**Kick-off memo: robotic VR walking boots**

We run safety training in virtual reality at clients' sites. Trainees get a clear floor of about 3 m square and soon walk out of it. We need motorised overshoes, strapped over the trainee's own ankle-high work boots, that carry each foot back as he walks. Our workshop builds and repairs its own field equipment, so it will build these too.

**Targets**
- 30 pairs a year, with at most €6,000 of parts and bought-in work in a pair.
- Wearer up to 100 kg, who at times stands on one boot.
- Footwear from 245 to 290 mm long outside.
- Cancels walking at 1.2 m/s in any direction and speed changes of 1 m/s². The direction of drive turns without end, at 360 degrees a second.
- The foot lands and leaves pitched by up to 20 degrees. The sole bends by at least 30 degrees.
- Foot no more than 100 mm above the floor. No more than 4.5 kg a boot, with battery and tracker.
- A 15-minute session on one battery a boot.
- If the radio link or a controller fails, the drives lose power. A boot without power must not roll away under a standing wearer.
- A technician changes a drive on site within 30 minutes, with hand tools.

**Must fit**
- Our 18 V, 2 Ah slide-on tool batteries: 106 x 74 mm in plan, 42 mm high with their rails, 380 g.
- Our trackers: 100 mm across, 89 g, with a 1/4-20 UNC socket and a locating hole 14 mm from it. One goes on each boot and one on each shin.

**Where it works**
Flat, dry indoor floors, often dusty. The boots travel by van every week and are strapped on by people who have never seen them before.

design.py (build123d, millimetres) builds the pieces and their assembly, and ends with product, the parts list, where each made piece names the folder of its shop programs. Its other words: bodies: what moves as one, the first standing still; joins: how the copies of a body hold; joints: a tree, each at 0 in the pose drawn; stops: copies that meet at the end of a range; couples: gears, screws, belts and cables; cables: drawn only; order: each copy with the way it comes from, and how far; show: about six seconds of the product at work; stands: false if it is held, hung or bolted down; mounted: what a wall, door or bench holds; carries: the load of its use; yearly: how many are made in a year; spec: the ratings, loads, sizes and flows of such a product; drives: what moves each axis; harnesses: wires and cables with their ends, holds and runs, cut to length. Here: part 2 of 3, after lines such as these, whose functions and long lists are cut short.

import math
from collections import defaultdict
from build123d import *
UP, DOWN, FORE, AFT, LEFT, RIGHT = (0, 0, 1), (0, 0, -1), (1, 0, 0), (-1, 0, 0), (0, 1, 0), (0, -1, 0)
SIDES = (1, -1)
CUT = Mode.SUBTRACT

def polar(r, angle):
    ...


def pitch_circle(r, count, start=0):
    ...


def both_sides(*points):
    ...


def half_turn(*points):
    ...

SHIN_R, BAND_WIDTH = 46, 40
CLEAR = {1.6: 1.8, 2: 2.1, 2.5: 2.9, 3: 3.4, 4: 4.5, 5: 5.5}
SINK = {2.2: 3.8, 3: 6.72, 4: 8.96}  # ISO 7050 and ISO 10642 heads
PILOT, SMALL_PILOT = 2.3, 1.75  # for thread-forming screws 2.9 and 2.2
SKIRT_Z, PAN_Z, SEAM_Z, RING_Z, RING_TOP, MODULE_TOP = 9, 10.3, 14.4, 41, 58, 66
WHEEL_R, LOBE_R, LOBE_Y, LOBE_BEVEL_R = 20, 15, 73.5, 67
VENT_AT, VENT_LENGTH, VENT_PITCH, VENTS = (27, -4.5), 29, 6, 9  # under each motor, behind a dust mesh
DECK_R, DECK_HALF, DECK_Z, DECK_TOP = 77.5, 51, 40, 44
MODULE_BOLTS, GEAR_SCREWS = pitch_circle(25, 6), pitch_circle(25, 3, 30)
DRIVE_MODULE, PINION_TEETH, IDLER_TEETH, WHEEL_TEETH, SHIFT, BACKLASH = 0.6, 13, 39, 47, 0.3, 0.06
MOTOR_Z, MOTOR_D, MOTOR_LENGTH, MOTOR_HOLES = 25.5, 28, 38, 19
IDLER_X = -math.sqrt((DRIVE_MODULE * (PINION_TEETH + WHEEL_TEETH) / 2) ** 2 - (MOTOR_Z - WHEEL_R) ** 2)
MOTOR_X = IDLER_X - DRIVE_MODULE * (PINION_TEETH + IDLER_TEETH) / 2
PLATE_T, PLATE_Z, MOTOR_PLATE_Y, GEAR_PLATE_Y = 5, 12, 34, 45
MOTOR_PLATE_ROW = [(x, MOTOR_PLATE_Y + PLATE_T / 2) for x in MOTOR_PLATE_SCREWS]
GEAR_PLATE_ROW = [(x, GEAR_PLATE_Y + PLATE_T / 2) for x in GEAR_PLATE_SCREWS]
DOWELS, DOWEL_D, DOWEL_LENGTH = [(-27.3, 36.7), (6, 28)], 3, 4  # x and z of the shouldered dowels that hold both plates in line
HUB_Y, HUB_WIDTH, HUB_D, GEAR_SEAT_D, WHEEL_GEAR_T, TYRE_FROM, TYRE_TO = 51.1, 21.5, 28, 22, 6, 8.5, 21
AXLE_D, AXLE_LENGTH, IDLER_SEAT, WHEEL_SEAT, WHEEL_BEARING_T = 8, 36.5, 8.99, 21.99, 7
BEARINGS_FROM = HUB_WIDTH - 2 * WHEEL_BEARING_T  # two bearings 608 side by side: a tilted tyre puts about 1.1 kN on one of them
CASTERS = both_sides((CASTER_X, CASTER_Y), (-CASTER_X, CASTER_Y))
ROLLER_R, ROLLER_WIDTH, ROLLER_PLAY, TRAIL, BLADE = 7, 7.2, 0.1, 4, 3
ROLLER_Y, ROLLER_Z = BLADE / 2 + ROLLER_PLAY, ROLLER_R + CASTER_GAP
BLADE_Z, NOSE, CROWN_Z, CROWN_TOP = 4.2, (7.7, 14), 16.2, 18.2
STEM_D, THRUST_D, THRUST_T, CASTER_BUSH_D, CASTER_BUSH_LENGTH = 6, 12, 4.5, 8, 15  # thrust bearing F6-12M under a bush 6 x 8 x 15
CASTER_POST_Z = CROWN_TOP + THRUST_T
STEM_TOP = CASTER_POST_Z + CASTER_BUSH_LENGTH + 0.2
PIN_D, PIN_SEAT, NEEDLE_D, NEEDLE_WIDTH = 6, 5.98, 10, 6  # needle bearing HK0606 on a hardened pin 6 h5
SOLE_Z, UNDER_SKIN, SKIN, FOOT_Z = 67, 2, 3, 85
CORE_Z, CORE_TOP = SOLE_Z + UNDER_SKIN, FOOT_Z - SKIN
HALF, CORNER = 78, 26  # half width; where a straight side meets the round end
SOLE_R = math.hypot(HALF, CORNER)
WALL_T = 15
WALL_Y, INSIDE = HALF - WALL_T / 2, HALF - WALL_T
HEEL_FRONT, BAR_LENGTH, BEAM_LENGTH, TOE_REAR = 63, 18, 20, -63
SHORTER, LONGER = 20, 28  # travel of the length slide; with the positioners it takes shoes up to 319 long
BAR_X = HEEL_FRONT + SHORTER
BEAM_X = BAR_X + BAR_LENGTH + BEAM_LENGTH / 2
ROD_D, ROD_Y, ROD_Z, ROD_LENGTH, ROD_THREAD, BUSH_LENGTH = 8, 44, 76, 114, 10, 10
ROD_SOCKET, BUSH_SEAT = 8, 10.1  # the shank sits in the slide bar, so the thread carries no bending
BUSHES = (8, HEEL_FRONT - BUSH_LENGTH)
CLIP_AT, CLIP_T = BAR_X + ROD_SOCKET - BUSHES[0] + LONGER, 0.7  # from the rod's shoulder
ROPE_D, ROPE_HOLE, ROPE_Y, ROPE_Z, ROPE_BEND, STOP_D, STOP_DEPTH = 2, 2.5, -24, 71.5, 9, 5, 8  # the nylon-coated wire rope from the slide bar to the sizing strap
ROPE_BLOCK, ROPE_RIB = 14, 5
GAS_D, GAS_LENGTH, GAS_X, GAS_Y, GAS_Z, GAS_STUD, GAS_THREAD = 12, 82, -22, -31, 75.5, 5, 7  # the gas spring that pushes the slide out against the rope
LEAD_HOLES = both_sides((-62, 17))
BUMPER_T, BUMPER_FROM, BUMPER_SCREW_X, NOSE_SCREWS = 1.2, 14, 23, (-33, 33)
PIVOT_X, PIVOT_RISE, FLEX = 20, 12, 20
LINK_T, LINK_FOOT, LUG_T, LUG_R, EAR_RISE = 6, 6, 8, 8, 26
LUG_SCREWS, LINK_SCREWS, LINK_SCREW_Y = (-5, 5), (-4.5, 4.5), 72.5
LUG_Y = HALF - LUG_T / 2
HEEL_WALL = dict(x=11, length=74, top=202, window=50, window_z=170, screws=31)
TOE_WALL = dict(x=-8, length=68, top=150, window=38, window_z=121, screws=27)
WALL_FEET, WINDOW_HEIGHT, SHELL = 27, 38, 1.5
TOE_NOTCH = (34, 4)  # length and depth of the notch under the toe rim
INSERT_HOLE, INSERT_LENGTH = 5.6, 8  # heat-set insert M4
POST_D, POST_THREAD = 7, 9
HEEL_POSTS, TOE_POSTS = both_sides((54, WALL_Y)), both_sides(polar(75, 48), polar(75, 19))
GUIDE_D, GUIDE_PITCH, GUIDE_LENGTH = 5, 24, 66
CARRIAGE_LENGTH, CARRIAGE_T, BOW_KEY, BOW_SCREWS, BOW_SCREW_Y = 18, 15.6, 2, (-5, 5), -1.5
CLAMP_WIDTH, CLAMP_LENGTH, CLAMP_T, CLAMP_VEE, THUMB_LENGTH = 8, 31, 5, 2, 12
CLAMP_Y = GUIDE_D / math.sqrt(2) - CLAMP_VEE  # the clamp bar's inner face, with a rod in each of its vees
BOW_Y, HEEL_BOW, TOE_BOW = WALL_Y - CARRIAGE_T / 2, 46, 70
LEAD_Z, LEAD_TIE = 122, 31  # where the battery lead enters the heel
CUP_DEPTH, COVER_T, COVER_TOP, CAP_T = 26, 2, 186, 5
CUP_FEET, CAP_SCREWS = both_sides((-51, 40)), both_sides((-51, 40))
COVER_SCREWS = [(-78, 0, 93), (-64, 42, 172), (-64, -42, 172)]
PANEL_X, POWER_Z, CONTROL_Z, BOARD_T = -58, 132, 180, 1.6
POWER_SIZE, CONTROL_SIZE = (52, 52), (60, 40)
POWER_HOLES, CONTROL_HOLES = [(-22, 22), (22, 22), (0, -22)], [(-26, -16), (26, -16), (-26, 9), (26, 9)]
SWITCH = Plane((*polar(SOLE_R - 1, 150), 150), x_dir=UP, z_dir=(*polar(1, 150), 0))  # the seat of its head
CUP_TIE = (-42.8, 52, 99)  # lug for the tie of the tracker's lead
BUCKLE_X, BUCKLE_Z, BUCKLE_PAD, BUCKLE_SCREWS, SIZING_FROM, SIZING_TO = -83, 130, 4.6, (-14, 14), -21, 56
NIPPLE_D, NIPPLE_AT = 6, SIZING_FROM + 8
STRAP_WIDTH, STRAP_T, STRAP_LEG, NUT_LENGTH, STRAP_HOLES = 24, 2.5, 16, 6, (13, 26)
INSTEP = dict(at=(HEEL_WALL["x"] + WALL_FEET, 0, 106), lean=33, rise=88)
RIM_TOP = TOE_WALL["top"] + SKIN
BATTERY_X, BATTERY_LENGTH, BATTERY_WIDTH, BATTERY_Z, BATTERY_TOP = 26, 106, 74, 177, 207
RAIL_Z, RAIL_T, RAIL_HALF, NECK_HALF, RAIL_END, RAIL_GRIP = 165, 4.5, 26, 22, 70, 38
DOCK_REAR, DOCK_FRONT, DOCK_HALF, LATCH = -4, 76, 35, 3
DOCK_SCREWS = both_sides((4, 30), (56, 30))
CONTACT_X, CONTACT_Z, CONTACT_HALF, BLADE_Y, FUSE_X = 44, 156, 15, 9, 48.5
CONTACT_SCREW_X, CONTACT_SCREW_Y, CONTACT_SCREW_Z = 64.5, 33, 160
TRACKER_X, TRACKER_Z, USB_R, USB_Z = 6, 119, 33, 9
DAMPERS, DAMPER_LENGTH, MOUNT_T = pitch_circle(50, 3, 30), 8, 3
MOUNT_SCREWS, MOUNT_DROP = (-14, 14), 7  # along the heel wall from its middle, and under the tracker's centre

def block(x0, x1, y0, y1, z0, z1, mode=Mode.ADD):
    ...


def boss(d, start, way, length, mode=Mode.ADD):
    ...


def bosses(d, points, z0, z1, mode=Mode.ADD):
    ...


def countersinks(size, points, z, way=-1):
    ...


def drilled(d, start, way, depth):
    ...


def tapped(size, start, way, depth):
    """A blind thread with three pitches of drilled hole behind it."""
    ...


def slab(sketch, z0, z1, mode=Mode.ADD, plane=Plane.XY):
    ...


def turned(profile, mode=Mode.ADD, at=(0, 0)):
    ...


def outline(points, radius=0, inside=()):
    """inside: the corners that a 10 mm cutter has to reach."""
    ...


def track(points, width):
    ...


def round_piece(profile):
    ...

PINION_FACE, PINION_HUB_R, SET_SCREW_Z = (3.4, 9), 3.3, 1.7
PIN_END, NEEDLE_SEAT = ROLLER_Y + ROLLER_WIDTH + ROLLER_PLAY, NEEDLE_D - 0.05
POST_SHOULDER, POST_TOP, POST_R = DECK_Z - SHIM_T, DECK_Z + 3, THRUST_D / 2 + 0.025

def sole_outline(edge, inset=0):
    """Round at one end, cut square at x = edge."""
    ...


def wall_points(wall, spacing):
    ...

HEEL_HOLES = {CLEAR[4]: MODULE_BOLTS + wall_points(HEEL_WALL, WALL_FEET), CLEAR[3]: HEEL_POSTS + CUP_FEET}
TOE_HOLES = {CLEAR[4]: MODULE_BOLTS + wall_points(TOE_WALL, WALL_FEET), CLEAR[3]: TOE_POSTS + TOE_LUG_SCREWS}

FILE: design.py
def core_lattice(edge, holes):
    # rim, hub, and a rib to a boss at each screw
    slab(sole_outline(edge, 0.5), CORE_Z, CORE_TOP)
    slab(sole_outline(edge, 2.5), CORE_Z, CORE_TOP, CUT)
    screws = [p for points in holes.values() for p in points]
    for point in [p for p in screws if p not in MODULE_BOLTS and abs(p[1]) < LUG_Y] + [(edge * 0.97, 0)]:
        slab(track([(point[0] / 4, point[1] / 4), point], 2), CORE_Z, CORE_TOP)
    bosses(53, [(0, 0)], CORE_Z, CORE_TOP)
    bosses(47, [(0, 0)], CORE_Z, CORE_TOP, CUT)
    bosses(11.5, screws, CORE_Z, CORE_TOP)
    slab(sole_outline(edge, 0.5), CORE_Z, CORE_TOP, Mode.INTERSECT)


def tie_bridge(x, side, z):
    """A bar on the outer face with a slot behind it for a cable tie."""
    block(x - 4, x + 4, side * (HALF - 5), side * HALF, z - 6, z + 6)
    block(x - 2, x + 2, side * (HALF - 3.5), side * (HALF + 1), z - 4, z + 4, CUT)
    block(x - 2, x + 2, side * (HALF - 1.8), side * HALF, z - 2, z + 2)


HEEL_TIE_X, TOE_TIE_X = 46, -46
SIZING_X = BUCKLE_X - 5.5


def make_heel_core():
    with BuildPart() as core:
        core_lattice(HEEL_FRONT, HEEL_HOLES)
        # the block that turns the sizing rope upward bears on both plates' edges and under the footplate, with a rib to the hub
        slab(outline([(SIZING_X - 4, SOLE_Z), (SIZING_X - 4, ROPE_Z + ROPE_BEND), (SIZING_X + 2, ROPE_Z + ROPE_BEND), (SIZING_X + 2, FOOT_Z - 0.3), (-SOLE_R, FOOT_Z - 0.3), (-SOLE_R, SOLE_Z)]),
             -ROPE_BLOCK / 2, ROPE_BLOCK / 2, plane=Plane.XZ)
        rib = [(-SOLE_R, ROPE_BLOCK / 2), (-72, ROPE_BLOCK / 2), (-62, ROPE_RIB / 2), (-25, ROPE_RIB / 2)]
        slab(outline(rib + [(x, -y) for x, y in rib[::-1]]), CORE_Z, CORE_TOP)
        with BuildSketch(Plane((SIZING_X + ROPE_BEND, 0, ROPE_Z), z_dir=FORE)):
            Circle(ROPE_D / 2 + 0.5)
        revolve(axis=Axis((SIZING_X + ROPE_BEND, 0, ROPE_Z + ROPE_BEND), LEFT), revolution_arc=90, mode=CUT)
        block(GAS_X - 4, GAS_X, GAS_Y - GAS_D / 2, -12, CORE_Z, CORE_TOP)  # abutment of the gas spring, with its strut
        slab(track([(GAS_X - 2, GAS_Y), CUP_FEET[1]], 4), CORE_Z, CORE_TOP)
        slab(track([(SIZING_X + ROPE_BEND + 2, 0), (HEEL_FRONT - 5, ROPE_Y + 1), (BAR_X, ROPE_Y + 1)], 5), CORE_Z, ROPE_Z + 2, CUT)
        for side in SIDES:
            for x in BUSHES:
                block(x, x + BUSH_LENGTH, side * (ROD_Y - 8), side * (ROD_Y + 8), CORE_Z, CORE_TOP)
            block(BUSHES[0], HEEL_FRONT - 1, side * (ROD_Y + 6), side * (ROD_Y + 8), CORE_Z, CORE_TOP)
            block(BUSHES[0], BUSHES[0] + 2, side * 25, side * ROD_Y, CORE_Z, CORE_TOP)
            boss(BUSH_SEAT, (BUSHES[0], side * ROD_Y, ROD_Z), FORE, 60, CUT)
            block(BAR_X + ROD_SOCKET - ROD_LENGTH - SHORTER - 1, BUSHES[0], side * (ROD_Y - 7), side * (ROD_Y + 7), CORE_Z, CORE_TOP, CUT)
            block(-4, 30, side * (HALF - 4), side * HALF, CORE_Z + 1.5, CORE_TOP - 1.5, CUT)  # side window
            tie_bridge(HEEL_TIE_X, side, ROD_Z)
        block(GAS_X, GAS_X + GAS_LENGTH + 0.3, GAS_Y - GAS_D / 2 - 0.2, GAS_Y + GAS_D / 2 + 0.2, CORE_Z, CORE_TOP, CUT)  # the gas spring lies between the plates
        block(GAS_X + GAS_LENGTH, HEEL_FRONT, GAS_Y - 2.5, GAS_Y + 2.5, GAS_Z - 2.5, CORE_TOP, CUT)
        slab(track([CUP_FEET[0], polar(SOLE_R - 2, 142)], 2), CORE_Z, CORE_TOP)
        slab(track([(0, 0), (-42, 24), (-62, 19)], 13.5) + track([(-18, 13), (-43, 33)], 6), CORE_Z, CORE_TOP - 1.5, CUT)  # passes the heel module's plug
        slab(track([(10, -64), (-30, -58), (-51, -55), (-64, -38)], 9), CORE_Z, CORE_TOP - 2, CUT)  # way of the toe's feed
        for d, points in HEEL_HOLES.items():
            bosses(d, points, CORE_Z, CORE_TOP, CUT)
    return core.part


def make_toe_core():
    passage = [(0, 0), (0, -34), (4, -HALF)]
    with BuildPart() as core:
        core_lattice(TOE_REAR, TOE_HOLES)
        slab(track([passage[1], (3, 9 - HALF)], 15), CORE_Z, CORE_Z + 1)  # keeps the lead off the turning module
        for side in SIDES:
            block(-28, 12, side * (HALF - 4), side * HALF, CORE_Z + 1, CORE_TOP - 1, CUT)  # side window; the toe module's plug lies in the right one
            tie_bridge(TOE_TIE_X, side, ROD_Z)
            block(BUMPER_SCREW_X - 4, BUMPER_SCREW_X + 3, side * (HALF - 8), side * HALF, CORE_Z, CORE_TOP)
            boss(PILOT, (BUMPER_SCREW_X, side * HALF, ROD_Z), (0, -side, 0), 6.2, CUT)
        for angle in NOSE_SCREWS:
            boss(6.4, (*polar(SOLE_R - 0.07, angle), ROD_Z), (*polar(-1, angle), 0), 7)
            boss(PILOT, (*polar(SOLE_R, angle), ROD_Z), (*polar(-1, angle), 0), 8, CUT)
        slab(track(passage, 13.5), CORE_Z + 1, CORE_TOP - 1, CUT)  # the module's lead runs straight out to the window
        for d, points in TOE_HOLES.items():
            bosses(d, points, CORE_Z, CORE_TOP, CUT)
    return core.part


def make_toe_bumper():
    with BuildPart() as bumper:
        with BuildSketch(Plane.XY.offset(SOLE_Z)):
            add(sole_outline(TOE_REAR))
            offset(amount=BUMPER_T)
            add(sole_outline(TOE_REAR), mode=CUT)
        extrude(amount=FOOT_Z - SOLE_Z)
        block(-100, BUMPER_FROM, -100, 100, SOLE_Z, FOOT_Z, CUT)
        boss(3.2, (BUMPER_SCREW_X, -100, ROD_Z), LEFT, 200, CUT)
        for angle in NOSE_SCREWS:
            boss(3.2, (*polar(SOLE_R - 1, angle), ROD_Z), (*polar(1, angle), 0), 4, CUT)
    return bumper.part


# ======== Length slide and flex bridge
SLIDE_ROD = [(0, -ROD_THREAD), (2.4, -ROD_THREAD), (3, -ROD_THREAD + 0.6), (3, -2), (2.3, -2), (2.3, 0), (ROD_D / 2 - 0.01, 0), (ROD_D / 2 - 0.01, CLIP_AT), (2.5, CLIP_AT), (2.5, CLIP_AT + CLIP_T + 0.05),
             (ROD_D / 2 - 0.01, CLIP_AT + CLIP_T + 0.05), (ROD_D / 2 - 0.01, ROD_LENGTH - 0.8), (ROD_D / 2 - 0.5, ROD_LENGTH), (0, ROD_LENGTH)]
SOLE_T = FOOT_Z - SOLE_Z
BAR_LUG_SCREWS = both_sides(*[(BEAM_X - PIVOT_X - BAR_X + dx, LUG_Y) for dx in LUG_SCREWS])
BEAM_SCREWS = both_sides(*[(dx, LINK_SCREW_Y) for dx in LINK_SCREWS])


def make_slide_rod():
    return round_piece(SLIDE_ROD)


def make_slide_bar():
    """The movable part of the rear footplate; origin in the middle of its lower rear edge."""
    with BuildPart() as bar:
        block(0, BAR_LENGTH, -HALF, HALF, 0, SOLE_T)
        fillet(bar.edges().filter_by(Axis.Z), 1)
        for y0, y1 in ((-68, -50), (-19, -1.5), (1.5, 19), (22, 38), (50, 68)):
            slab(outline([(2, y0), (BAR_LENGTH - 2, y0), (BAR_LENGTH - 2, y1), (2, y1)], 4.2), 0, SOLE_T, CUT)
        bosses(CLEAR[3], BAR_LUG_SCREWS, 0, SOLE_T, CUT)
        for side in SIDES:
            boss(6, (0, side * ROD_Y, ROD_Z - SOLE_Z), FORE, BAR_LENGTH, CUT)
            drilled(ROD_D, (0, side * ROD_Y, ROD_Z - SOLE_Z), FORE, ROD_SOCKET)
        boss(ROPE_HOLE, (0, ROPE_Y, ROPE_Z - SOLE_Z), FORE, BAR_LENGTH, CUT)
        drilled(STOP_D, (BAR_LENGTH, ROPE_Y, ROPE_Z - SOLE_Z), AFT, STOP_DEPTH)  # seat of the rope's stop sleeve
        tapped(4, (0, GAS_Y, GAS_Z - SOLE_Z), FORE, GAS_THREAD)
    return bar.part


def make_gas_spring_tube():
    return round_piece([(0, 0), (GAS_D / 2 - 1, 0), (GAS_D / 2, 1), (GAS_D / 2, GAS_LENGTH - 1), (GAS_D / 2 - 1, GAS_LENGTH), (2.03, GAS_LENGTH), (2.03, 4), (0, 4)])


def make_gas_spring_rod():
    return round_piece([(0, -75), (2, -75), (2, GAS_STUD - 0.5), (1.5, GAS_STUD), (0, GAS_STUD)])


def make_bridge_beam():
    with BuildPart() as beam:
        block(-BEAM_LENGTH / 2, BEAM_LENGTH / 2, -HALF, HALF, 0, SOLE_T)
        fillet(beam.edges().filter_by(Axis.Z), 1)
        with BuildSketch():
            with GridLocations(0, 33, 1, 4):
                RectangleRounded(BEAM_LENGTH - 4, 30.5, 6)
        extrude(amount=SOLE_T, mode=CUT)
        bosses(CLEAR[4], BEAM_SCREWS, 0, SOLE_T, CUT)
        bosses(7.5, BEAM_SCREWS, 0, 8, CUT)
    return beam.part


def make_bridge_link():
    """Stands on the beam's end, y up and z outward; its foot is the flex stop of both lugs."""
    eyes = [(-PIVOT_X, PIVOT_RISE), (PIVOT_X, PIVOT_RISE)]
    with BuildPart() as link:
        with BuildSketch() as side:
            for eye in eyes:
                add(track([eye, (0, EAR_RISE)], 12))
            add(track(eyes, 12))
            Polygon(*eyes, (0, EAR_RISE), align=None)
            with Locations((0, LINK_FOOT)):
                Rectangle(18, 2 * LINK_FOOT)
            fillet([v for v in side.vertices() if abs(abs(v.X) - 9) < 0.01 and v.Y > 1], 3.2)
        extrude(amount=LINK_T)
        block(-9, 9, 0, LINK_FOOT, LINK_T, WALL_T)
        bosses(5, eyes, 0, LINK_T, CUT)
        bosses(CLEAR[5], [(0, EAR_RISE), (-7, 15), (7, 15)], 0, LINK_T, CUT)
        for x in LINK_SCREWS:
            boss(4, (x, 0, LINK_SCREW_Y - INSIDE), LEFT, LINK_FOOT, CUT)
    return link.part


def make_hinge_lug():
    """About its pivot, y up; the arm lands on the link's foot at full flex."""
    under = lambda x: (x, x * math.tan(math.radians(FLEX)) - LINK_FOOT / math.cos(math.radians(FLEX)))
    with BuildPart() as lug:
        with BuildSketch() as side:
            with BuildLine():
                Polyline((-LUG_R, 0), (-LUG_R, -PIVOT_RISE), (LUG_R, -PIVOT_RISE), under(LUG_R), under(18), (18, 4.5), polar(LUG_R, 78))
                RadiusArc(polar(LUG_R, 78), (-LUG_R, 0), -LUG_R)
            make_face()
            fillet(side.vertices().sort_by_distance((*under(LUG_R), 0))[0], 3.2)
            Circle(4, mode=CUT)
        extrude(amount=LUG_T / 2, both=True)
        for x in LUG_SCREWS:
            tapped(3, (x, -PIVOT_RISE, 0), LEFT, 7.8)
    return lug.part


# ======== Walls and rims
def side_wall(wall):
    """A hollow wall about its own middle, with the window of a shoe positioner."""
    half, t, sill = wall["length"] / 2, WALL_T / 2, wall["window_z"] - WINDOW_HEIGHT / 2
    block(-half, half, -t, t, FOOT_Z, wall["top"])
    block(-wall["window"] / 2, wall["window"] / 2, -t, t, sill, sill + WINDOW_HEIGHT, CUT)
    block(-half + SHELL, half - SHELL, -t + SHELL, t - SHELL, FOOT_Z, sill - SHELL, CUT)
    slab(track([(-wall["window"] / 2 + 5, 0), (wall["window"] / 2 - 5, 0)], WALL_T - 2 * SHELL), sill + WINDOW_HEIGHT + SHELL, wall["top"], CUT)
    for end in SIDES:
        block(end * (WALL_FEET - 5.5), end * half, -t, t, FOOT_Z, FOOT_Z + 12)
        block(end * (wall["window"] / 2 - 1), end * (half - SHELL), -t + SHELL, t - SHELL, wall["window_z"] - 7.5, wall["window_z"] + 7.5, CUT)
        boss(GUIDE_D + 0.3, (-half, 0, wall["window_z"] + end * GUIDE_PITCH / 2), FORE, 2 * half, CUT)
    bosses(INSERT_HOLE, half_turn((WALL_FEET, 0)), FOOT_Z, FOOT_Z + INSERT_LENGTH + 2, CUT)
    bosses(PILOT, half_turn((wall["screws"], 0)), wall["top"] - 11.5, wall["top"], CUT)


def make_heel_side_wall():
    half, t = HEEL_WALL["length"] / 2, WALL_T / 2
    with BuildPart() as wall:
        side_wall(HEEL_WALL)
        boss(11, (WALL_FEET, -t, INSTEP["at"][2]), LEFT, WALL_T)
        boss(CLEAR[5], (WALL_FEET, -t, INSTEP["at"][2]), LEFT, WALL_T, CUT)
        for x in MOUNT_SCREWS:
            boss(7, (x, -t, TRACKER_Z - MOUNT_DROP), LEFT, WALL_T)
            boss(PILOT, (x, -t, TRACKER_Z - MOUNT_DROP), LEFT, WALL_T, CUT)
        slab(track([(half - 16, LEAD_Z), (half, LEAD_Z)], 10), -t, t, CUT, Plane.XZ)  # the battery lead enters beside the post
        block(LEAD_TIE - 2, LEAD_TIE + 2, -t, t, LEAD_Z - 9.5, LEAD_Z - 7.5, CUT)  # slot for its tie
        boss(9.5, (-half, 0, LEAD_Z), FORE, 3, CUT)
    return wall.part


def make_toe_side_wall():
    with BuildPart() as wall:
        side_wall(TOE_WALL)
        block(-TOE_NOTCH[0] / 2, TOE_NOTCH[0] / 2, -WALL_T, WALL_T, TOE_WALL["top"] - TOE_NOTCH[1], TOE_WALL["top"], CUT)
    return wall.part


def post_profile(wall):
    length, r = wall["top"] - FOOT_Z, POST_D / 2
    return [(0, 0), (r - 0.3, 0), (r, 0.3), (r, length - 0.3), (r - 0.3, length), (0, length)]


def post(wall):
    with BuildPart() as piece:
        turned(post_profile(wall))
        tapped(3, (0, 0, 0), UP, POST_THREAD)
        tapped(3, (0, 0, wall["top"] - FOOT_Z), DOWN, POST_THREAD)
    return piece.part


def make_heel_post():
    return post(HEEL_WALL)


def make_toe_post():
    return post(TOE_WALL)


def make_heel_rim():
    nose = HEEL_POSTS[0][0] - HEEL_WALL["x"]
    with BuildPart() as rim:
        block(-HEEL_WALL["length"] / 2, nose, -WALL_T / 2, WALL_T / 2, 0, SKIN)
        bosses(WALL_T, [(nose, 0)], 0, SKIN)
        slab(track([(-9, 0), (21, 0)], 7), 0, SKIN, CUT)
        bosses(CLEAR[3], [(nose, 0), *half_turn((HEEL_WALL["screws"], 0))], 0, SKIN, CUT)
    return rim.part


def make_toe_rim():
    rear = TOE_WALL["x"] - TOE_WALL["length"] / 2
    with BuildPart() as rim:
        slab(sole_outline(rear), 0, SKIN)
        slab(outline([(rear - 20, -INSIDE), (20, -INSIDE), (20, -DOCK_HALF - 8), (DOCK_REAR, -DOCK_HALF), (DOCK_REAR, DOCK_HALF), (20, DOCK_HALF + 8), (20, INSIDE), (rear - 20, INSIDE)], 6), 0, SKIN, CUT)
        fillet(rim.edges().filter_by(Axis.Z).group_by(Axis.X)[0], 3)
        for side in SIDES:
            slab(track([(TOE_WALL["x"] - 16, side * WALL_Y), (TOE_WALL["x"] + 16, side * WALL_Y)], 7), 0, SKIN, CUT)
            slab(outline([(27, side * 41), (58, side * 41), (27, side * 66)], 3), 0, SKIN, CUT)
        slab(outline([(10, -22), (62, -22), (62, 22), (10, 22)], 8), 0, SKIN, CUT)
        bosses(CLEAR[3], TOE_POSTS + DOCK_SCREWS + wall_points(TOE_WALL, TOE_WALL["screws"]), 0, SKIN, CUT)
    return rim.part


# ======== Shoe positioners
def make_guide_rod():
    with BuildPart() as rod:
        Cylinder(GUIDE_D / 2, GUIDE_LENGTH)
    return rod.part


def make_carriage():
    """x along the rods, y outward."""
    t = CARRIAGE_T / 2
    with BuildPart() as carriage:
        Box(CARRIAGE_LENGTH, CARRIAGE_T, WINDOW_HEIGHT - 3)
        chamfer(carriage.edges().filter_by(Axis.Y), 3)
        for end in SIDES:
            boss(GUIDE_D + 0.5, (-CARRIAGE_LENGTH, 0, end * GUIDE_PITCH / 2), FORE, 2 * CARRIAGE_LENGTH, CUT)
            boss(12, (end * (CARRIAGE_LENGTH / 2 + 3), -t, 0), LEFT, CARRIAGE_T, CUT)  # waist
        block(-CARRIAGE_LENGTH, CARRIAGE_LENGTH, -t, BOW_KEY - t, -8.2, 8.2, CUT)  # keys the bow against turning
        block(-CLAMP_WIDTH / 2 - 0.2, CLAMP_WIDTH / 2 + 0.2, CLAMP_Y - 1, t, -WINDOW_HEIGHT, WINDOW_HEIGHT, CUT)  # bares both rods for the clamp bar
        boss(3.2, (0, -t, 0), LEFT, CARRIAGE_T, CUT)
        boss(4, (0, BOW_KEY - t, 0), LEFT, 4, CUT)  # heat-set insert M3, which the screw draws against a shoulder
        for z in BOW_SCREWS:
            boss(2.4, (0, -t, z), LEFT, CARRIAGE_T, CUT)
            boss(4.8, (0, BOW_SCREW_Y, z), LEFT, t, CUT)
    return carriage.part


def make_clamp_bar():
    """x across the rods; its two vees of 90 degrees lie in the face z = 0."""
    with BuildPart() as bar:
        block(-CLAMP_LENGTH / 2, CLAMP_LENGTH / 2, -CLAMP_WIDTH / 2, CLAMP_WIDTH / 2, 0, CLAMP_T)
        fillet(bar.edges().filter_by(Axis.Z), 1)
        for x in (-GUIDE_PITCH / 2, GUIDE_PITCH / 2):
            slab(outline([(x - CLAMP_VEE, 0), (x + CLAMP_VEE, 0), (x, CLAMP_VEE)]), -CLAMP_WIDTH, CLAMP_WIDTH, CUT, Plane.XZ)
        bosses(CLEAR[3], [(0, 0)], 0, CLAMP_T, CUT)
    return bar.part


def half_ellipse(depth, half_width, thickness):
    with BuildSketch() as band:
        Ellipse(depth, half_width)
        if thickness:
            Ellipse(depth - thickness, half_width - thickness, mode=CUT)
        with Locations((100, 0)):
            Rectangle(200, 400, mode=CUT)
    return band.sketch


def bow(depth, grip):
    """grip: how far its finger tab reaches up or down; pushed there, in the middle, both carriages slide together."""
    with BuildPart() as piece:
        slab(outline([(-16, 0), (16, 0), (9, grip), (-9, grip)], 3), -depth - 1, 0, plane=Plane.YZ)
        block(-depth - 1, 0, -BOW_Y, BOW_Y, -6, 6)
        slab(half_ellipse(depth, BOW_Y - 0.5, 5), -abs(grip), abs(grip), Mode.INTERSECT)
        for side in SIDES:
            inner, outer = side * (BOW_Y - 10), side * (BOW_Y + BOW_KEY)
            slab(outline([(-6, outer), (6, outer), (6, inner), (-6, inner)], 1), -8, 8)
            boss(3.4, (0, outer, 0), (0, -side, 0), 2, CUT)  # room for the thumb screw's tip
            for z in BOW_SCREWS:
                boss(SMALL_PILOT, (0, outer, z), (0, -side, 0), 10 + BOW_KEY, CUT)
    return piece.part


def make_heel_bow():
    return bow(HEEL_BOW, 18)


def make_toe_bow():
    return bow(TOE_BOW, -18)


def bow_pad(depth):
    with BuildPart() as pad:
        slab(half_ellipse(depth - 5, BOW_Y - 5.5, 3), -6, 6)
        block(-100, 0, -35, 35, -6, 6, Mode.INTERSECT)
    return pad.part


# ======== Electronics enclosure
def back_arc(inner, outer, z0, z1, mode=Mode.ADD, end=-CORNER):
    with BuildSketch() as arc:
        Circle(outer)
        if inner:
            Circle(inner, mode=CUT)
        with Locations((end + 100, 0)):
            Rectangle(200, 200, mode=CUT)
    slab(arc.sketch, z0, z1, mode)


def on_panel(z, holes):
    return [(PANEL_X, -u, z + v) for u, v in holes]


def make_heel_cup():
    with BuildPart() as cup:
        slab(Pos(-CORNER, 0) * half_ellipse(CUP_DEPTH + COVER_T, INSIDE + COVER_T, 0), FOOT_Z, HEEL_WALL["top"])
        bosses(9, CUP_FEET, FOOT_Z, FOOT_Z + 12)
        bosses(9, CAP_SCREWS, HEEL_WALL["top"] - 13, HEEL_WALL["top"])
        for at in on_panel(POWER_Z, POWER_HOLES) + on_panel(CONTROL_Z, CONTROL_HOLES):
            boss(5.5, at, FORE, 10)
            boss(SMALL_PILOT, at, FORE, 10, CUT)
        for at in COVER_SCREWS:
            boss(8, at, FORE, 26)
            boss(PILOT, at, FORE, 13, CUT)
        for side in SIDES:
            with Locations(Pos(CUP_TIE[0], side * CUP_TIE[1], CUP_TIE[2]) * Rot(0, 0, side * 150)):
                block(-1.5, 4.5, -4, 4, -2, 2)
                block(0.5, 2.5, -2, 2, -2, 2, CUT)
        slab(Pos(-CORNER, 0) * half_ellipse(CUP_DEPTH, INSIDE, 0), FOOT_Z, HEEL_WALL["top"], CUT)
        bosses(PILOT, CUP_FEET, FOOT_Z, FOOT_Z + 9, CUT)
        bosses(PILOT, CAP_SCREWS, HEEL_WALL["top"] - 13, HEEL_WALL["top"], CUT)
    return cup.part


def make_heel_cover():
    with BuildPart() as cover:
        for x, y, z in COVER_SCREWS:
            boss(10, (x, y, z), AFT, 14)
        block(BUCKLE_X, BUCKLE_X + BUCKLE_PAD, -9, 9, BUCKLE_Z - 22, BUCKLE_Z + 22)
        boss(19, SWITCH.origin, -SWITCH.z_dir, 2.5)
        back_arc(0, SOLE_R - 1, FOOT_Z, COVER_TOP, Mode.INTERSECT)
        back_arc(SOLE_R - COVER_T, SOLE_R, FOOT_Z, COVER_TOP)
        block(BUCKLE_X, BUCKLE_X + 3, -14, 14, BUCKLE_Z - 24, BUCKLE_Z + 24)
        for x, y, z in COVER_SCREWS:
            boss(3.2, (x, y, z), AFT, 20, CUT)
            boss(6.4, (x - 2, y, z), AFT, 20, CUT)
        for dz in BUCKLE_SCREWS:
            boss(CLEAR[3], (BUCKLE_X, 0, BUCKLE_Z + dz), FORE, 5, CUT)
        boss(15, SWITCH.origin, SWITCH.z_dir, 2, CUT)
        boss(12.3, SWITCH.origin, -SWITCH.z_dir, 3, CUT)
        for side in SIDES:  # vents, and the way out for the tracker's lead
            for y in (20, 25, 30):
                block(-SOLE_R, -70, side * y, side * (y + 2), FOOT_Z + 5, FOOT_Z + 17, CUT)
            block(-CORNER - 7, -CORNER, side * 68, side * HALF, FOOT_Z, FOOT_Z + 7, CUT)
    return cover.part


def make_heel_diffuser():
    inner = SOLE_R - COVER_T
    with BuildPart() as diffuser:
        back_arc(inner - 0.5, SOLE_R, COVER_TOP, HEEL_WALL["top"])
        back_arc(inner - 1.6, inner - 0.2, COVER_TOP - 3, HEEL_WALL["top"] + 2, end=-CORNER - 3)  # tongues behind the cover and in the cap
    return diffuser.part

def make_heel_cap():
    top, inner = HEEL_WALL["top"], SOLE_R - COVER_T
    with BuildPart() as cap:
        back_arc(0, SOLE_R, top, top + CAP_T)
        chamfer(cap.edges().filter_by(GeomType.CIRCLE).group_by(Axis.Z)[-1], 1)
        slab(Pos(-CORNER, 0) * half_ellipse(CUP_DEPTH, INSIDE, 0), top, top + CAP_T, CUT)
        for side in SIDES:
            block(-CORNER, -4, side * INSIDE, side * (HALF - 1.5), top + SKIN, top + CAP_T)
            with BuildSketch(Plane.XY.offset(top)):
                with BuildLine(mode=Mode.PRIVATE):
                    vent = CenterArc((0, 0), 71, side * 121, side * 12)
                SlotArc(vent, 8)
            extrude(amount=CAP_T, dir=UP, mode=CUT)
        back_arc(inner - 1.8, inner, top, top + 2.3, CUT, end=-CORNER - 2.5)
        bosses(3.2, CAP_SCREWS + both_sides((HEEL_WALL["x"] - HEEL_WALL["screws"], WALL_Y)), top, top + CAP_T, CUT)
        bosses(6, CAP_SCREWS, top + 2.5, top + CAP_T, CUT)
    return cap.part


def panel_board(size, holes, pegs=()):
    with BuildPart() as board:
        block(-size[0] / 2, size[0] / 2, -size[1] / 2, size[1] / 2, 0, BOARD_T)
        bosses(2.4, holes, 0, BOARD_T, CUT)
        for peg in pegs:  # of the modules' sockets
            bosses(3, [peg], 0, BOARD_T, CUT)
    return board.part


def make_power_board():
    return panel_board(POWER_SIZE, POWER_HOLES, [(y, -21.4) for _, y in LEAD_HOLES])


def make_control_board():
    return panel_board(CONTROL_SIZE, CONTROL_HOLES)


def make_power_switch():
    return round_piece([(0, -15), (5, -15), (5, -10), (6, -10), (6, 0), (7, 0), (7, 1), (6.5, 1.5), (4.5, 1.5), (4.5, 2), (0, 2)])


def make_switch_nut():
    with BuildPart() as nut:
        with BuildSketch():
            RegularPolygon(7, 6, major_radius=False)
            Circle(6, mode=CUT)
        extrude(amount=2.5)
    return nut.part


# ======== Straps and buckles (bought)
def arch(rise, inset, thickness):
    """A band over the foot in the strap's plane: x across the boot, y along its lean."""
    with BuildSketch() as band:
        for off, mode in ((inset, Mode.ADD), (inset + thickness, CUT)):
            add(Pos(0, STRAP_LEG) * Rot(0, 0, -90) * half_ellipse(rise - STRAP_LEG - off, INSIDE - off, 0), mode=mode)
            Rectangle(2 * (INSIDE - off), STRAP_LEG, align=(Align.CENTER, Align.MIN), mode=mode)
    return band.sketch


def on_arch(rise, angle):
    """A place on the strap's back, x along it toward the buckle's side and z outward."""
    c, s = polar(1, angle)
    a, b = INSIDE, rise - STRAP_LEG
    return Plane((a * c, STRAP_LEG + b * s, 0), x_dir=(a * s, -b * c, 0), z_dir=(b * c, a * s, 0)).location


BUCKLE_ANGLE = 55


def strap_half(rise, toothed):
    side = -1 if toothed else 1
    split_x = on_arch(rise, BUCKLE_ANGLE).position.X
    with BuildPart() as strap:
        slab(arch(rise, 0, STRAP_T), -STRAP_WIDTH / 2, STRAP_WIDTH / 2)
        block(split_x, -side * 100, -1, 200, -20, 20, CUT)
        boss(STRAP_WIDTH, (side * INSIDE, 0, 0), (-side, 0, 0), STRAP_T)
        boss(13, (side * INSIDE, 0, 0), (-side, 0, 0), NUT_LENGTH)  # T-nut M5
        boss(5, (side * INSIDE, 0, 0), (-side, 0, 0), NUT_LENGTH, CUT)
        for along in STRAP_HOLES:  # further anchor holes
            boss(5, (side * INSIDE, along, 0), (-side, 0, 0), 10, CUT)
        if toothed:
            with Locations(*[on_arch(rise, angle) * Pos(0, 0, -0.2) * Rot(0, 25, 0) for angle in range(BUCKLE_ANGLE + 20, 150, 3)]):
                Box(2.4, STRAP_WIDTH - 5, 1.6)
        else:
            with Locations(on_arch(rise, 30) * Pos(0, 0, 0.2)):  # keeper for the strap's tail
                Box(rise / 3 - 9, STRAP_WIDTH - 3, 3.6)
    return strap.part


def make_strap_buckle():
    with BuildPart() as buckle:
        block(-15, 15, -13, 13, 0, 1.5)
        for side in SIDES:
            slab(outline([(-15, 0), (15, 0), (13, 8), (-4, 13), (-13, 11)], 2), side * 11.5, side * 13, plane=Plane.XZ)
        slab(outline([(-12, 4), (-3, 4), (2, 9), (19, 7), (19, 10), (-3, 14), (-12, 11)], 1), -11, 11, plane=Plane.XZ)  # lever
        block(3, 11, -6, 6, 5, 15, CUT)
        for x, z in ((-7, 8), (9, 4.5)):
            boss(3.5, (x, -13.6, z), LEFT, 27.2)
    return buckle.part


def make_sizing_buckle():
    """x up the heel, z away from it."""
    with BuildPart() as buckle:
        slab(outline([(-24, 0), (24, 0), (24, 9), (6, 17), (-10, 18), (-24, 10)], 1.5), -14, 14, plane=Plane.XZ)
        block(-25, 25, -10.2, 10.2, 4, 7.1, CUT)
        for side in SIDES:  # gaps beside the crank lever
            block(-25, 25, side * 10.5, side * 11.7, 8.5, 20, CUT)
        block(9, 10.5, -11, 11, 9, 20, CUT)
        boss(5, (-6, -14.8, 12), LEFT, 29.6)
        bosses(3, [(dz, 0) for dz in BUCKLE_SCREWS], 0, 4, CUT)
    return buckle.part


def make_sizing_strap():
    with BuildPart() as strap:
        slab(outline([(SIZING_FROM, -10), (SIZING_TO, -10), (SIZING_TO, 10), (SIZING_FROM, 10)], 5), 4.1, 7.1)
        with Locations(*[Pos(x, 0, 7.3) * Rot(0, 25, 0) for x in range(NIPPLE_AT + 5, SIZING_TO - 4, 3)]):
            Box(2.4, 16, 1.6, mode=CUT)
        bosses(NIPPLE_D, [(NIPPLE_AT, 0)], 4, 8, CUT)  # eye for the rope's nipple
        boss(ROPE_D, (NIPPLE_AT, 0, 5.6), AFT, 10, CUT)
    return strap.part


# ======== Battery and dock
def make_battery_dock():
    play = 0.3
    with BuildPart() as dock:
        block(DOCK_REAR, DOCK_FRONT, -DOCK_HALF, DOCK_HALF, RIM_TOP, BATTERY_Z)
        chamfer(dock.edges().filter_by(Axis.Z).group_by(Axis.X)[-1], 6)
        block(DOCK_REAR, RAIL_END, -NECK_HALF - play, NECK_HALF + play, RAIL_Z, BATTERY_Z, CUT)
        block(DOCK_REAR, RAIL_END, -RAIL_HALF - play, RAIL_HALF + play, RAIL_Z - play, RAIL_Z + RAIL_T + play, CUT)
        block(DOCK_REAR, RAIL_END - RAIL_GRIP, -RAIL_HALF - play, RAIL_HALF + play, RAIL_Z, BATTERY_Z, CUT)
        block(DOCK_REAR + 3, DOCK_REAR + 11, -11, 11, RAIL_Z - LATCH - 0.8, RAIL_Z, CUT)  # takes the battery's latch
        block(DOCK_REAR + 13, CONTACT_X - 3, -DOCK_HALF + 2, DOCK_HALF - 2, RIM_TOP, RAIL_Z - 2.3, CUT)
        for side in SIDES:
            block(CONTACT_X - 4, CONTACT_SCREW_X - 3, side * (CONTACT_HALF + 2), side * RAIL_HALF, RIM_TOP, RAIL_Z - 2.3, CUT)
            block(DOCK_REAR + 13, CONTACT_X + 7, side * (RAIL_HALF + 3), side * (DOCK_HALF - 2), RIM_TOP, BATTERY_Z - 2.5, CUT)
            block(DOCK_REAR + 3, CONTACT_SCREW_X - 6, side * (DOCK_HALF - 0.5), side * DOCK_HALF, RIM_TOP + 3, BATTERY_Z - 2, CUT)  # side panel
            boss(3.2, (CONTACT_SCREW_X, side * DOCK_HALF, CONTACT_SCREW_Z), (0, -side, 0), DOCK_HALF, CUT)
            boss(6, (CONTACT_SCREW_X, side * CONTACT_SCREW_Y, CONTACT_SCREW_Z), (0, side, 0), 3, CUT)
        block(DOCK_REAR + 2, DOCK_REAR + 13, -24, 24, RIM_TOP, RAIL_Z - LATCH - 3, CUT)
        block(CONTACT_X - play, RAIL_END, -CONTACT_HALF - play, CONTACT_HALF + play, CONTACT_Z, RAIL_Z, CUT)
        block(CONTACT_X - 4, RAIL_END - 6, -8, 8, RIM_TOP, CONTACT_Z, CUT)  # way for the leads and to the fuse
        bosses(PILOT, DOCK_SCREWS, RIM_TOP, RIM_TOP + 11, CUT)
        bosses(6.5, TOE_POSTS, RIM_TOP, BATTERY_Z, CUT)
    return dock.part


def make_battery():
    rear, catch = BATTERY_X - BATTERY_LENGTH / 2, DOCK_REAR + 3.4
    with BuildPart() as battery:
        with BuildSketch(Plane.XY.offset(BATTERY_Z)):
            with Locations((BATTERY_X, 0)):
                RectangleRounded(BATTERY_LENGTH, BATTERY_WIDTH, 13)
        extrude(amount=BATTERY_TOP - BATTERY_Z)
        fillet(battery.edges().group_by(Axis.Z)[-1], 7)
        chamfer(battery.edges().group_by(Axis.Z)[0], 1.5)
        with BuildSketch(Plane((BATTERY_X, 0, BATTERY_Z + 5))):  # seam of its two shells
            RectangleRounded(BATTERY_LENGTH + 1, BATTERY_WIDTH + 1, 13.5)
            RectangleRounded(BATTERY_LENGTH - 1, BATTERY_WIDTH - 1, 12.5, mode=CUT)
        extrude(amount=0.6, mode=CUT)
        slab(outline([(rear + 3, BATTERY_Z + 4), (rear + 13, RAIL_Z), (DOCK_REAR - 0.5, RAIL_Z), (DOCK_REAR - 0.5, BATTERY_Z + 4)], 2), -29, 29, plane=Plane.XZ)  # nose
        with Locations(Pos(rear + 9, 0, RAIL_Z + 6.5) * Rot(0, -32, 0)):  # release button
            Box(3, 24, 9)
        block(DOCK_REAR - 3, RAIL_END, -NECK_HALF, NECK_HALF, RAIL_Z, BATTERY_Z)
        block(DOCK_REAR - 3, RAIL_END, -RAIL_HALF, RAIL_HALF, RAIL_Z, RAIL_Z + RAIL_T)
        slab(outline([(catch, RAIL_Z), (catch, RAIL_Z - LATCH), (catch + 1, RAIL_Z - LATCH), (catch + 7, RAIL_Z)]), -10, 10, plane=Plane.XZ)  # sprung latch
        for side in SIDES:
            block(CONTACT_X + 2, RAIL_END, side * BLADE_Y - 0.5, side * BLADE_Y + 0.5, RAIL_Z, RAIL_Z + 9, CUT)
        slab(outline([(rear + 22, -24), (rear + 88, -24), (rear + 88, 24), (rear + 22, 24)], 3), BATTERY_TOP - 0.3, BATTERY_TOP, CUT)
    return battery.part


def make_contact_block():
    with BuildPart() as contacts:
        block(CONTACT_X, RAIL_END, -CONTACT_HALF, CONTACT_HALF, CONTACT_Z, RAIL_Z - 0.5)
        for side in SIDES:
            block(CONTACT_X + 4, RAIL_END - 4, side * BLADE_Y - 0.5, side * BLADE_Y + 0.5, RAIL_Z - 1, RAIL_Z + 8)
            boss(PILOT, (CONTACT_SCREW_X, side * CONTACT_HALF, CONTACT_SCREW_Z), (0, -side, 0), 9, CUT)
        block(FUSE_X - 1.18, FUSE_X + 1.18, -5.5, 5.5, CONTACT_Z, CONTACT_Z + 6, CUT)  # the holder's clips grip the fuse
    return contacts.part


def make_battery_fuse():
    """Low-profile mini blade fuse, about the mouth of its holder"""
    with BuildPart() as fuse:
        block(-1.9, 1.9, -5.45, 5.45, -2.7, 0)
        block(-1.2, 1.2, -5.45, 5.45, 0, 6)
    return fuse.part


# ======== Trackers; z points away from the seat, and one horn points along y
def make_tracker():
    sections = [(7, 25, 20, 8), (18, 33.5, 19, 8), (30, 41, 16.5, 6.5), (39, 44, 13.5, 5.5), (42, 44.5, 9, 3)]  # of a horn: z, radius, half width, half thickness
    with BuildPart() as horn:
        for z, r, wide, thick in sections:
            with BuildSketch(Plane((0, r, z))):
                Ellipse(wide, thick)
        loft()
        with Locations((0, 27.5, 38.5), (0, 56, 30)):  # sensor dimples
            Sphere(10, mode=CUT)
    with BuildPart() as tracker:
        with BuildSketch(Plane.XZ):
            with BuildLine():
                Polyline((12, 25), (0, 25), (0, 0), (31, 0))
                Spline((31, 0), (36, 10), (32, 19), (12, 25), tangents=[(1, 1), (-1, 0)])
            make_face()
        revolve(axis=Axis.Z)
        with PolarLocations(0, 3):
            add(horn.part)
        slab(outline(pitch_circle(13, 3, 90), 2.5), 24, 30, CUT)  # button
        slab(outline(pitch_circle(10, 3, 90), 2), 23, 25.5)
        with Locations(*[(x, y, 30.5) for x, y in pitch_circle(29, 3, 30)]):
            Sphere(10, mode=CUT)
        bosses(6.35, [(0, 0)], 0, 8, CUT)  # 1/4-20 UNC
        bosses(4.6, [(0, 14)], 0, 4, CUT)
        block(-7, 7, -40, -USB_R, USB_Z - 4.5, USB_Z + 4.5, CUT)  # micro USB socket
    return tracker.part


def spider(hub):
    bosses(hub, [(0, 0)], 0, MOUNT_T)
    for point in DAMPERS:
        slab(track([(point[0] / 5, point[1] / 5), point], 16), 0, MOUNT_T)


MOUNT_HOLES = [(HEEL_WALL["x"] + x - TRACKER_X, -MOUNT_DROP) for x in MOUNT_SCREWS]


def make_tracker_base():
    holes = [(side * x, y) for x, y in MOUNT_HOLES for side in SIDES]  # for the left and the right boot
    with BuildPart() as base:
        spider(30)
        slab(track(holes[2:], 11), 0, MOUNT_T)
        bosses(3.2, holes, 0, MOUNT_T, CUT)
        bosses(CLEAR[3], DAMPERS, 0, MOUNT_T, CUT)
        countersinks(3, DAMPERS, 0, 1)
    return base.part


def make_tracker_cradle():
    with BuildPart() as cradle:
        spider(46)
        for x, y in DAMPERS:  # ribs
            slab(track([(x / 4, y / 4), (x, y)], 8), -3, 0)
        bosses(18, DAMPERS, -4, MOUNT_T + 6)  # caps over the dampers
        fillet(cradle.edges().group_by(Axis.Z)[-1], 2)
        bosses(14, DAMPERS, -4, 0, CUT)
        bosses(CLEAR[3], DAMPERS, 0, 10, CUT)
        bosses(9, DAMPERS, 5, 10, CUT)
        bosses(6.6, [(0, 0)], 0, MOUNT_T, CUT)  # tripod screw 1/4-20 UNC, with the locating pin 14 from it (ISO 1222)
        bosses(4.2, [(0, 14)], MOUNT_T, MOUNT_T + 3)
    return cradle.part


def make_damper():
    return round_piece([(1.5, 0), (5, 0), (5, 1.5), (4.2, DAMPER_LENGTH / 2), (5, DAMPER_LENGTH - 1.5), (5, DAMPER_LENGTH), (1.5, DAMPER_LENGTH)])


def make_ankle_band():
    with BuildPart() as band:
        Cylinder(SHIN_R + 4.5, BAND_WIDTH - 4)  # the hook-and-loop flap lies round the back
        block(-10, SHIN_R + 5, -SHIN_R - 5, SHIN_R + 5, -BAND_WIDTH, BAND_WIDTH, CUT)
        Cylinder(SHIN_R + 2.5, BAND_WIDTH)
        block(SHIN_R - 8, SHIN_R + 6, -22, 22, -BAND_WIDTH / 2 + 2, BAND_WIDTH / 2 - 2)
        Cylinder(SHIN_R, BAND_WIDTH, mode=CUT)
        boss(6.35, (SHIN_R + 6, 0, 0), FORE, 6.5)  # stud 1/4-20 UNC
    return band.part


# ======== Standard parts
def screw(head, d, length, key):
    """head: its profile from the shank round to the top."""
    top = head[-1][1]
    with BuildPart() as piece:
        turned([(0, -length), (0.38 * d, -length), (d / 2, 0.12 * d - length), *head, (0, top)])
        with BuildSketch(Plane.XY.offset(top)):
            RegularPolygon(key / 2, 6, major_radius=False)
        extrude(amount=-0.35 * d, mode=CUT)
    return piece.part


def button_screw(d, length):
    r, high = 0.95 * d, 0.55 * d
    return screw([(d / 2, 0), (r, 0), (r, 0.15 * high), (0.9 * r, 0.42 * high), (0.7 * r, 0.76 * high), (0.45 * r, high)], d, length, 0.62 * d)


def cap_screw(d, length, head):
    return screw([(d / 2, 0), (head / 2, 0), (head / 2, 0.9 * d), (0.45 * head, d)], d, length, 0.78 * d)


def sunk_screw(d, length):
    return screw([(d / 2, (d - SINK[d]) / 2), (SINK[d] / 2, 0)], d, length, 0.65 * d)


def tapping_screw(d, length):
    return screw([(d / 2, 0), (0.95 * d, 0), (0.95 * d, 0.48 * d), (0.62 * d, 0.83 * d)], d, length, 0.7 * d)


def make_shoulder_screw():
    return screw([(2.5, -10), (2.99, -10), (2.99, 0), (5, 0), (5, 2.6), (4.6, 3)], 5, 16, 3)


def sleeve(bore, outside, length, start=0):
    return round_piece([(bore / 2, start), (outside / 2, start), (outside / 2, start + length), (bore / 2, start + length)])


def make_hinge_bush():
    return round_piece([(3.02, -0.9), (6, -0.9), (6, 0), (4, 0), (4, 7), (3.02, 7)])


def make_rod_clip():
    with BuildPart() as clip:
        bosses(11, [(0, 0)], 0, CLIP_T)
        bosses(5, [(0, 0)], 0, CLIP_T, CUT)
        block(0, 6, -2.05, 2.05, 0, CLIP_T, CUT)
    return clip.part


def make_thumb_screw():
    with BuildPart() as thumb:
        turned([(0, -THUMB_LENGTH), (1.2, -THUMB_LENGTH), (1.5, 0.3 - THUMB_LENGTH), (1.5, 0), (3.5, 0), (3.5, 2), (8, 2), (8, 5.5), (7.5, 6), (2.5, 6), (2.5, 5.5), (0, 5.5)])
        bosses(1.6, pitch_circle(8.2, 16), 2, 6, CUT)
    return thumb.part


def pin(d, length):
    return round_piece([(0, 0), (d / 2 - 0.2, 0), (d / 2, 0.2), (d / 2, length - 0.2), (d / 2 - 0.2, length), (0, length)])


# ======== Putting it together: each copy's place, body, joins and step
PLACES, BODIES = defaultdict(list), {"heels": []}
JOINS, JOINTS, STOPS, COUPLES, DRIVES, ROPES, HARNESSES = [], [], [], [], [], [], []
WORN, TRODDEN = [], []  # what the wearer's legs hold, and what he stands on
TYRES, ROLLERS = [], []  # what the floor pushes on


def facing(origin, z_dir, x_dir=None):
    return Plane(origin, x_dir=x_dir or (LEFT if abs(z_dir[0]) == 1 else FORE), z_dir=z_dir).location


class Bench:
    """A sub-assembly: what is put on it is placed in its frame, on its body, in the order of the calls."""

    def __init__(self, name, frame, body, steps=None):
        self.name, self.frame, self.body, self.steps = name, frame, body, [] if steps is None else steps

    def aside(self, name, place=Location(), body=None):
        return Bench(f"{self.name} {name}", self.frame * place, body or self.body)

    def at(self, place, body=None):
        return Bench(self.name, self.frame * place, body or self.body, self.steps)

    def point(self, p):
        return [round(v, 4) for v in (self.frame * Pos(*p)).position]

    def way(self, v):
        return [round(c, 7) for c in (self.frame * Pos(*v)).position - self.frame.position]

    def copy(self, piece, place=Location(), body=None):
        PLACES[piece].append(self.frame * place)
        name = f"{piece}-{len(PLACES[piece])}"
        BODIES.setdefault(body or self.body, []).append(name)
        return name

    def step(self, names, way=None, travel=40):
        if isinstance(way, list):
            self.steps.append({"put": names, "path": [self.way(move) for move in way]})
        else:
            self.steps.append({"put": names, "from": self.way(way), "travel": travel} if way else {"put": names})

    def put(self, piece, place=Location(), way=None, travel=40, body=None, **joins):
        name = self.copy(piece, place, body)
        self.step([name], way, travel)
        JOINS.extend([name, other, kind] for kind, other in joins.items())
        return name

    def screws(self, piece, points, way, travel=40, body=None, path=None):
        names = [self.copy(piece, facing(p, way), body) for p in points]
        self.step(names, path or way, travel)
        return names

    def unit(self, fixed, moving, place, body, way, travel=40):
        names = [self.copy(fixed, place), self.copy(moving, place, body)]
        self.step(names, way, travel)
        return names

    def take(self, other, way=None, travel=60):
        self.steps.append({"group": other.name, "steps": other.steps})
        self.step(["@" + other.name], way, travel)

    def joint(self, name, at, axis, on=None, kind="hinge", **more):
        name = f"{self.name} {name}"
        JOINTS.append({"name": name, "type": kind, "on": on or self.body, "moves": name, "at": self.point(at), "axis": self.way(axis), **more})
        return name


def level(points, z):
    return [(x, y, z) for x, y in points]


def build_gearbox(side):
    """Motor, two gear stages and their plates: dowelled together as a unit, then hung under the deck."""
    wheel = side.joint("wheel", (0, HUB_Y + HUB_WIDTH / 2, WHEEL_R), LEFT)
    idler = side.joint("idler", (IDLER_X, GEAR_PLATE_Y - 3, MOTOR_Z), LEFT)
    rotor = side.joint("rotor", (MOTOR_X, MOTOR_PLATE_Y - MOTOR_LENGTH / 2, MOTOR_Z), LEFT)
    mesh = Rot(0, 0, math.degrees(math.atan2(MOTOR_Z - WHEEL_R, -IDLER_X)))
    on_idler = lambda y: facing((IDLER_X, y, MOTOR_Z), LEFT)
    box, outer = side.aside("gearbox"), side.aside("outer plate")
    plate = box.put("Motor plate", facing((0, MOTOR_PLATE_Y, 0), LEFT))
    unit = side.aside("motor", facing((MOTOR_X, MOTOR_PLATE_Y, MOTOR_Z), LEFT))
    motor = unit.unit("Drive motor", "Drive rotor", Location(), rotor, None)
    on_shaft = unit.at(Pos(0, 0, PLATE_T + 0.2 - PINION_FACE[0]), rotor)
    pinion = on_shaft.put("Motor pinion", way=UP)
    on_shaft.screws("Set screw M2x3", [(4, 0, SET_SCREW_Z)], FORE)
    box.take(unit, RIGHT)
    box.screws("Button screw M3x8", [(MOTOR_X, MOTOR_PLATE_Y + PLATE_T, MOTOR_Z + s * MOTOR_HOLES / 2) for s in SIDES], LEFT)
    first = box.unit("Bearing 684 outer ring", "Bearing 684 inner ring", on_idler(MOTOR_PLATE_Y + 1), idler, LEFT)
    dowels = box.screws("Gearbox dowel", [(x, MOTOR_PLATE_Y + PLATE_T, z) for x, z in DOWELS], LEFT)
    gear_plate = outer.put("Gear plate", facing((0, GEAR_PLATE_Y, 0), LEFT))
    second = outer.unit("Bearing 684 outer ring", "Bearing 684 inner ring", on_idler(GEAR_PLATE_Y), idler, RIGHT)
    shaft = outer.put("Idler shaft", on_idler(MOTOR_PLATE_Y + 1) * mesh, LEFT, body=idler, press=second[1])
    gear = outer.put("Idler gear", on_idler(MOTOR_PLATE_Y + PLATE_T + 0.1), RIGHT, body=idler, press=shaft)
    box.take(outer, LEFT)
    side.take(box, DOWN)
    side.screws("Button screw M3x10", level(MOTOR_PLATE_ROW, DECK_TOP), UP)
    side.screws("Button screw M2.5x8", level(GEAR_PLATE_ROW, DECK_TOP), UP)
    JOINS.extend([dowel, either, "press"] for dowel in dowels for either in (plate, gear_plate))
    JOINS.extend([[first[0], plate, "press"], [second[0], gear_plate, "press"], [first[1], shaft, "press"]])

    hub_bench = side.aside("wheel unit", facing((0, HUB_Y, WHEEL_R), LEFT) * mesh, wheel)
    hub = hub_bench.put("Wheel hub")
    TYRES.append(hub_bench.put("Tyre", way=UP, overmould=hub))
    wheel_gear = hub_bench.put("Wheel gear", way=DOWN, press=hub)
    inboard = hub_bench.unit("Bearing 608 outer ring", "Bearing 608 inner ring", Pos(0, 0, BEARINGS_FROM), side.body, UP)
    outboard = hub_bench.unit("Bearing 608 outer ring", "Bearing 608 inner ring", Pos(0, 0, HUB_WIDTH - WHEEL_BEARING_T), side.body, UP)  # side thrust passes from one inner ring to the other
    JOINS.extend([rings[0], hub, "press"] for rings in (inboard, outboard))
    hub_bench.put("Wheel spacer", way=DOWN, body=side.body)
    COUPLES.append({"follows": idler, "drive": wheel, "ratio": -WHEEL_TEETH / PINION_TEETH, "between": [shaft, wheel_gear]})
    COUPLES.append({"follows": rotor, "drive": idler, "ratio": -IDLER_TEETH / PINION_TEETH, "between": [pinion, gear]})
    # 0.0133 N m/A through 10.85 : 1 at 94%: 6 A rated and 12.6 A peak; 1.6 m/s at rated pull takes 11.5 V and 0.8 V in the winding, of the 14 V that a tired pack gives under load
    DRIVES.append({"joint": wheel, "by": motor, "rated": 0.8, "peak": 1.7, "speed": 4580})
    return motor[0], hub_bench


def build_skirt(module):
    skirt = module.aside("bottom tier")
    shell = skirt.put("Skirt")
    for at in half_turn(VENT_AT):
        skirt.put("Vent mesh", Pos(*at, PAN_Z), UP, glue=shell)
    for k, (x, y) in enumerate(CASTERS, 1):
        swivel = module.joint(f"caster {k}", (x, y, CASTER_POST_Z + CASTER_BUSH_LENGTH / 2), UP)
        socket = module.aside(f"caster post {k}", Pos(x, y, 0))
        post = socket.put("Caster post", press=shell)
        socket.put("Caster bush", Pos(0, 0, CASTER_POST_Z), DOWN, press=post)
        skirt.take(socket, UP)
        caster = module.aside(f"caster unit {k}", Pos(x, y, 0), swivel)
        stem = caster.put("Caster stem")
        axle = caster.put("Roller pin", facing((-TRAIL, 0, ROLLER_Z), LEFT), LEFT, press=stem)
        for s, letter in zip(SIDES, "AB"):  # each roller turns by itself, so they roll round as the caster swivels
            roller = module.joint(f"{letter} roller {k}", (x - TRAIL, y + s * (ROLLER_Y + NEEDLE_WIDTH / 2), ROLLER_Z), LEFT, on=swivel)
            wheel = caster.aside(letter, facing((-TRAIL, s * ROLLER_Y, ROLLER_Z), (0, s, 0)), roller)
            ROLLERS.append(wheel.put("Caster roller"))
            wheel.put("Needle bearing", way=DOWN, press=ROLLERS[-1])
            caster.take(wheel, (0, s, 0))
            caster.screws("Roller screw", [(-TRAIL, s * PIN_END, ROLLER_Z)], (0, s, 0))
        caster.unit("Thrust bearing lower ring", "Thrust bearing upper ring", Pos(0, 0, CROWN_TOP), module.body, UP)
        skirt.take(caster, DOWN)
        skirt.screws("Button screw M4x6", [(x, y, STEM_TOP)], UP, body=swivel)
    skirt.screws("Caster shim", level(CASTERS, POST_SHOULDER), UP)
    return skirt
